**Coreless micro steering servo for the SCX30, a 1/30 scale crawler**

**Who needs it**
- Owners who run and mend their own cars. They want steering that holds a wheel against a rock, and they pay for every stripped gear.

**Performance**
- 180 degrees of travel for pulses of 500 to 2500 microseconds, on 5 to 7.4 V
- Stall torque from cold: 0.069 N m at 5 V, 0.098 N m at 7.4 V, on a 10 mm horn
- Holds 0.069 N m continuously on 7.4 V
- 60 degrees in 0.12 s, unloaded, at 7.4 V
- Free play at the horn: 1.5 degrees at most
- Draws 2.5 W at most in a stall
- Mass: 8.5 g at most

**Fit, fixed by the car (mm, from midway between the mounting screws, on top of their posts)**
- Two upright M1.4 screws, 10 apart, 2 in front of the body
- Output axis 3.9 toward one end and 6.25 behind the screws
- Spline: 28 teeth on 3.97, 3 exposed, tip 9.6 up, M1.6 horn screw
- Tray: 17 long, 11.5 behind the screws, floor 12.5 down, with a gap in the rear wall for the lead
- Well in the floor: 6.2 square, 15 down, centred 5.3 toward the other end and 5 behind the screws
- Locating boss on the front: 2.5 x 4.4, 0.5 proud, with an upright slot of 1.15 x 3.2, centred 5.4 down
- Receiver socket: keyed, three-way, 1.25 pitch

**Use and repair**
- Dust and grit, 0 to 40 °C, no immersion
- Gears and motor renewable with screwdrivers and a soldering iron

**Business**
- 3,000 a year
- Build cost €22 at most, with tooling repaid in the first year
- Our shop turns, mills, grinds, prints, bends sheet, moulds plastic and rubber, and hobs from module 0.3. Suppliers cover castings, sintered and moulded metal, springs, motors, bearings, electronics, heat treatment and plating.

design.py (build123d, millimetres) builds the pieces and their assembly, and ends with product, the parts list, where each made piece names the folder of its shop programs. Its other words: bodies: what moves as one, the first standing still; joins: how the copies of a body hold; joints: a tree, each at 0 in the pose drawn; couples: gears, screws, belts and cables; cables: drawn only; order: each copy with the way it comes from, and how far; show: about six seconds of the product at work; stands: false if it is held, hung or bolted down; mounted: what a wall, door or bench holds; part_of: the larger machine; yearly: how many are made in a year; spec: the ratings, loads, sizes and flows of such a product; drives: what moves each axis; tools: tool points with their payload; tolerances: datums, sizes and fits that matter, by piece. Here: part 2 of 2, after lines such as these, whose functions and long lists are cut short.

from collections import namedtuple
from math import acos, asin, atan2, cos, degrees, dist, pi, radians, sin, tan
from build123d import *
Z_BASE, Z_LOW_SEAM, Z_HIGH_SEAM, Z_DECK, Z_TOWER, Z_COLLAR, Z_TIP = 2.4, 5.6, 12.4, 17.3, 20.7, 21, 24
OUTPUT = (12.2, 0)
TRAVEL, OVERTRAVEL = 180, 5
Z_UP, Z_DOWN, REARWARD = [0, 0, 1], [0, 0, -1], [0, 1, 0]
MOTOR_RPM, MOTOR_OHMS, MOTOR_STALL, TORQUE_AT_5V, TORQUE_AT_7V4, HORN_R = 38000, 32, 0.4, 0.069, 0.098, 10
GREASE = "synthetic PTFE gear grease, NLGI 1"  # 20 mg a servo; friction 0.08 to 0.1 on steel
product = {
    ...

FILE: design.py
    "order": [
        {"put": ["Middle case-1"]},
        {"put": ["Lower bush-1", "Long pin-1", "Short pin-1"], "from": Z_UP, "travel": 6},
        {"group": "motor", "steps": [{"put": ["Motor can-1", "Motor shaft-1"]}, {"put": ["Motor pinion-1"], "from": Z_UP, "travel": 3}]},
        {"put": ["@motor"], "from": Z_DOWN, "travel": 10},
        # Each gear is greased on its teeth, in its bore and on both end faces, and is turned until it drops into mesh
        {"put": ["First gear-1"], "from": Z_UP, "travel": 8, "grease": GREASE},
        {"put": ["Second gear-1"], "from": Z_UP, "travel": 8, "grease": GREASE},
        {"put": ["Third gear-1"], "from": Z_UP, "travel": 8, "grease": GREASE},
        {"put": ["Fourth gear-1"], "from": Z_UP, "travel": 8, "grease": GREASE},
        {"put": ["Thrust washer-1"], "from": Z_UP, "travel": 8, "grease": GREASE},
        {"group": "output", "steps": [{"put": ["Output gear-1"]}, {"put": ["Bearing inner ring-1", "Bearing outer ring-1"], "from": Z_UP, "travel": 8}]},
        # A ring of grease on the bearing's shield closes the collar's gap against dust
        {"put": ["@output"], "from": Z_UP, "travel": 12, "grease": GREASE},
        {"put": ["Top cover-1"], "from": Z_UP, "travel": 14},
        {"put": ["Deck screw-1"], "from": Z_UP, "travel": 14},
        # A 4 mm screwdriver blade across its rotor and body pushes the potentiometer onto the D. A horn on the spline holds the output at mid travel,
        # where the rotor comes set; the lead-ins turn the D the last degrees, and the shaft centres the body while its glue sets
        {"put": ["Potentiometer body-1", "Potentiometer rotor-1"], "from": Z_DOWN, "travel": 10},
        # The board, with its wires on, slips over the three legs without force, and is soldered from below just clear of the ledge
        {"put": ["Control board-1"], "from": Z_DOWN, "travel": 10},
        {"group": "base", "steps": [
            {"put": ["Bottom cover-1"]},
            {"put": ["Insulating film-1"], "from": Z_UP, "travel": 5},
            {"put": ["Grommet-1"], "from": Z_UP, "travel": 5},
        ]},
        {"put": ["@base"], "from": Z_DOWN, "travel": 8},
        {"put": ["Long screw-1", "Long screw-2", "Long screw-3"], "from": Z_DOWN, "travel": 16},
        # The plug comes crimped on the lead
        {"put": ["Plug-1"], "from": REARWARD, "travel": 8},
    ],
    "show": [
        {"move": {"output": TRAVEL / 2}, "seconds": 1.2},
        {"move": {"output": -TRAVEL / 2}, "seconds": 2.2},
        {"move": {"output": TRAVEL / 6}, "seconds": 1.6},
        {"move": {"output": 0}, "seconds": 1},
    ],
    "stands": False,
    "mounted": ["Top cover-1"],
    "part_of": "1/30 scale radio-controlled crawler",
    "spec": {
        "grams": 7.3, "volts": 7.4, "watts": 2.5,
        "work": [{"drive": "rotor", "by": "motor", "out": "output", "travel": TRAVEL, "newtons": 1000 * TORQUE_AT_7V4, "rated": MOTOR_STALL}],
        "loads": [
            {"joint": "output", "newton_metres": TORQUE_AT_7V4},
            {"on": "Output gear-1", "newtons": 1000 * TORQUE_AT_7V4 / HORN_R, "way": REARWARD, "at": [*OUTPUT, Z_TIP]},
        ],
    },
}
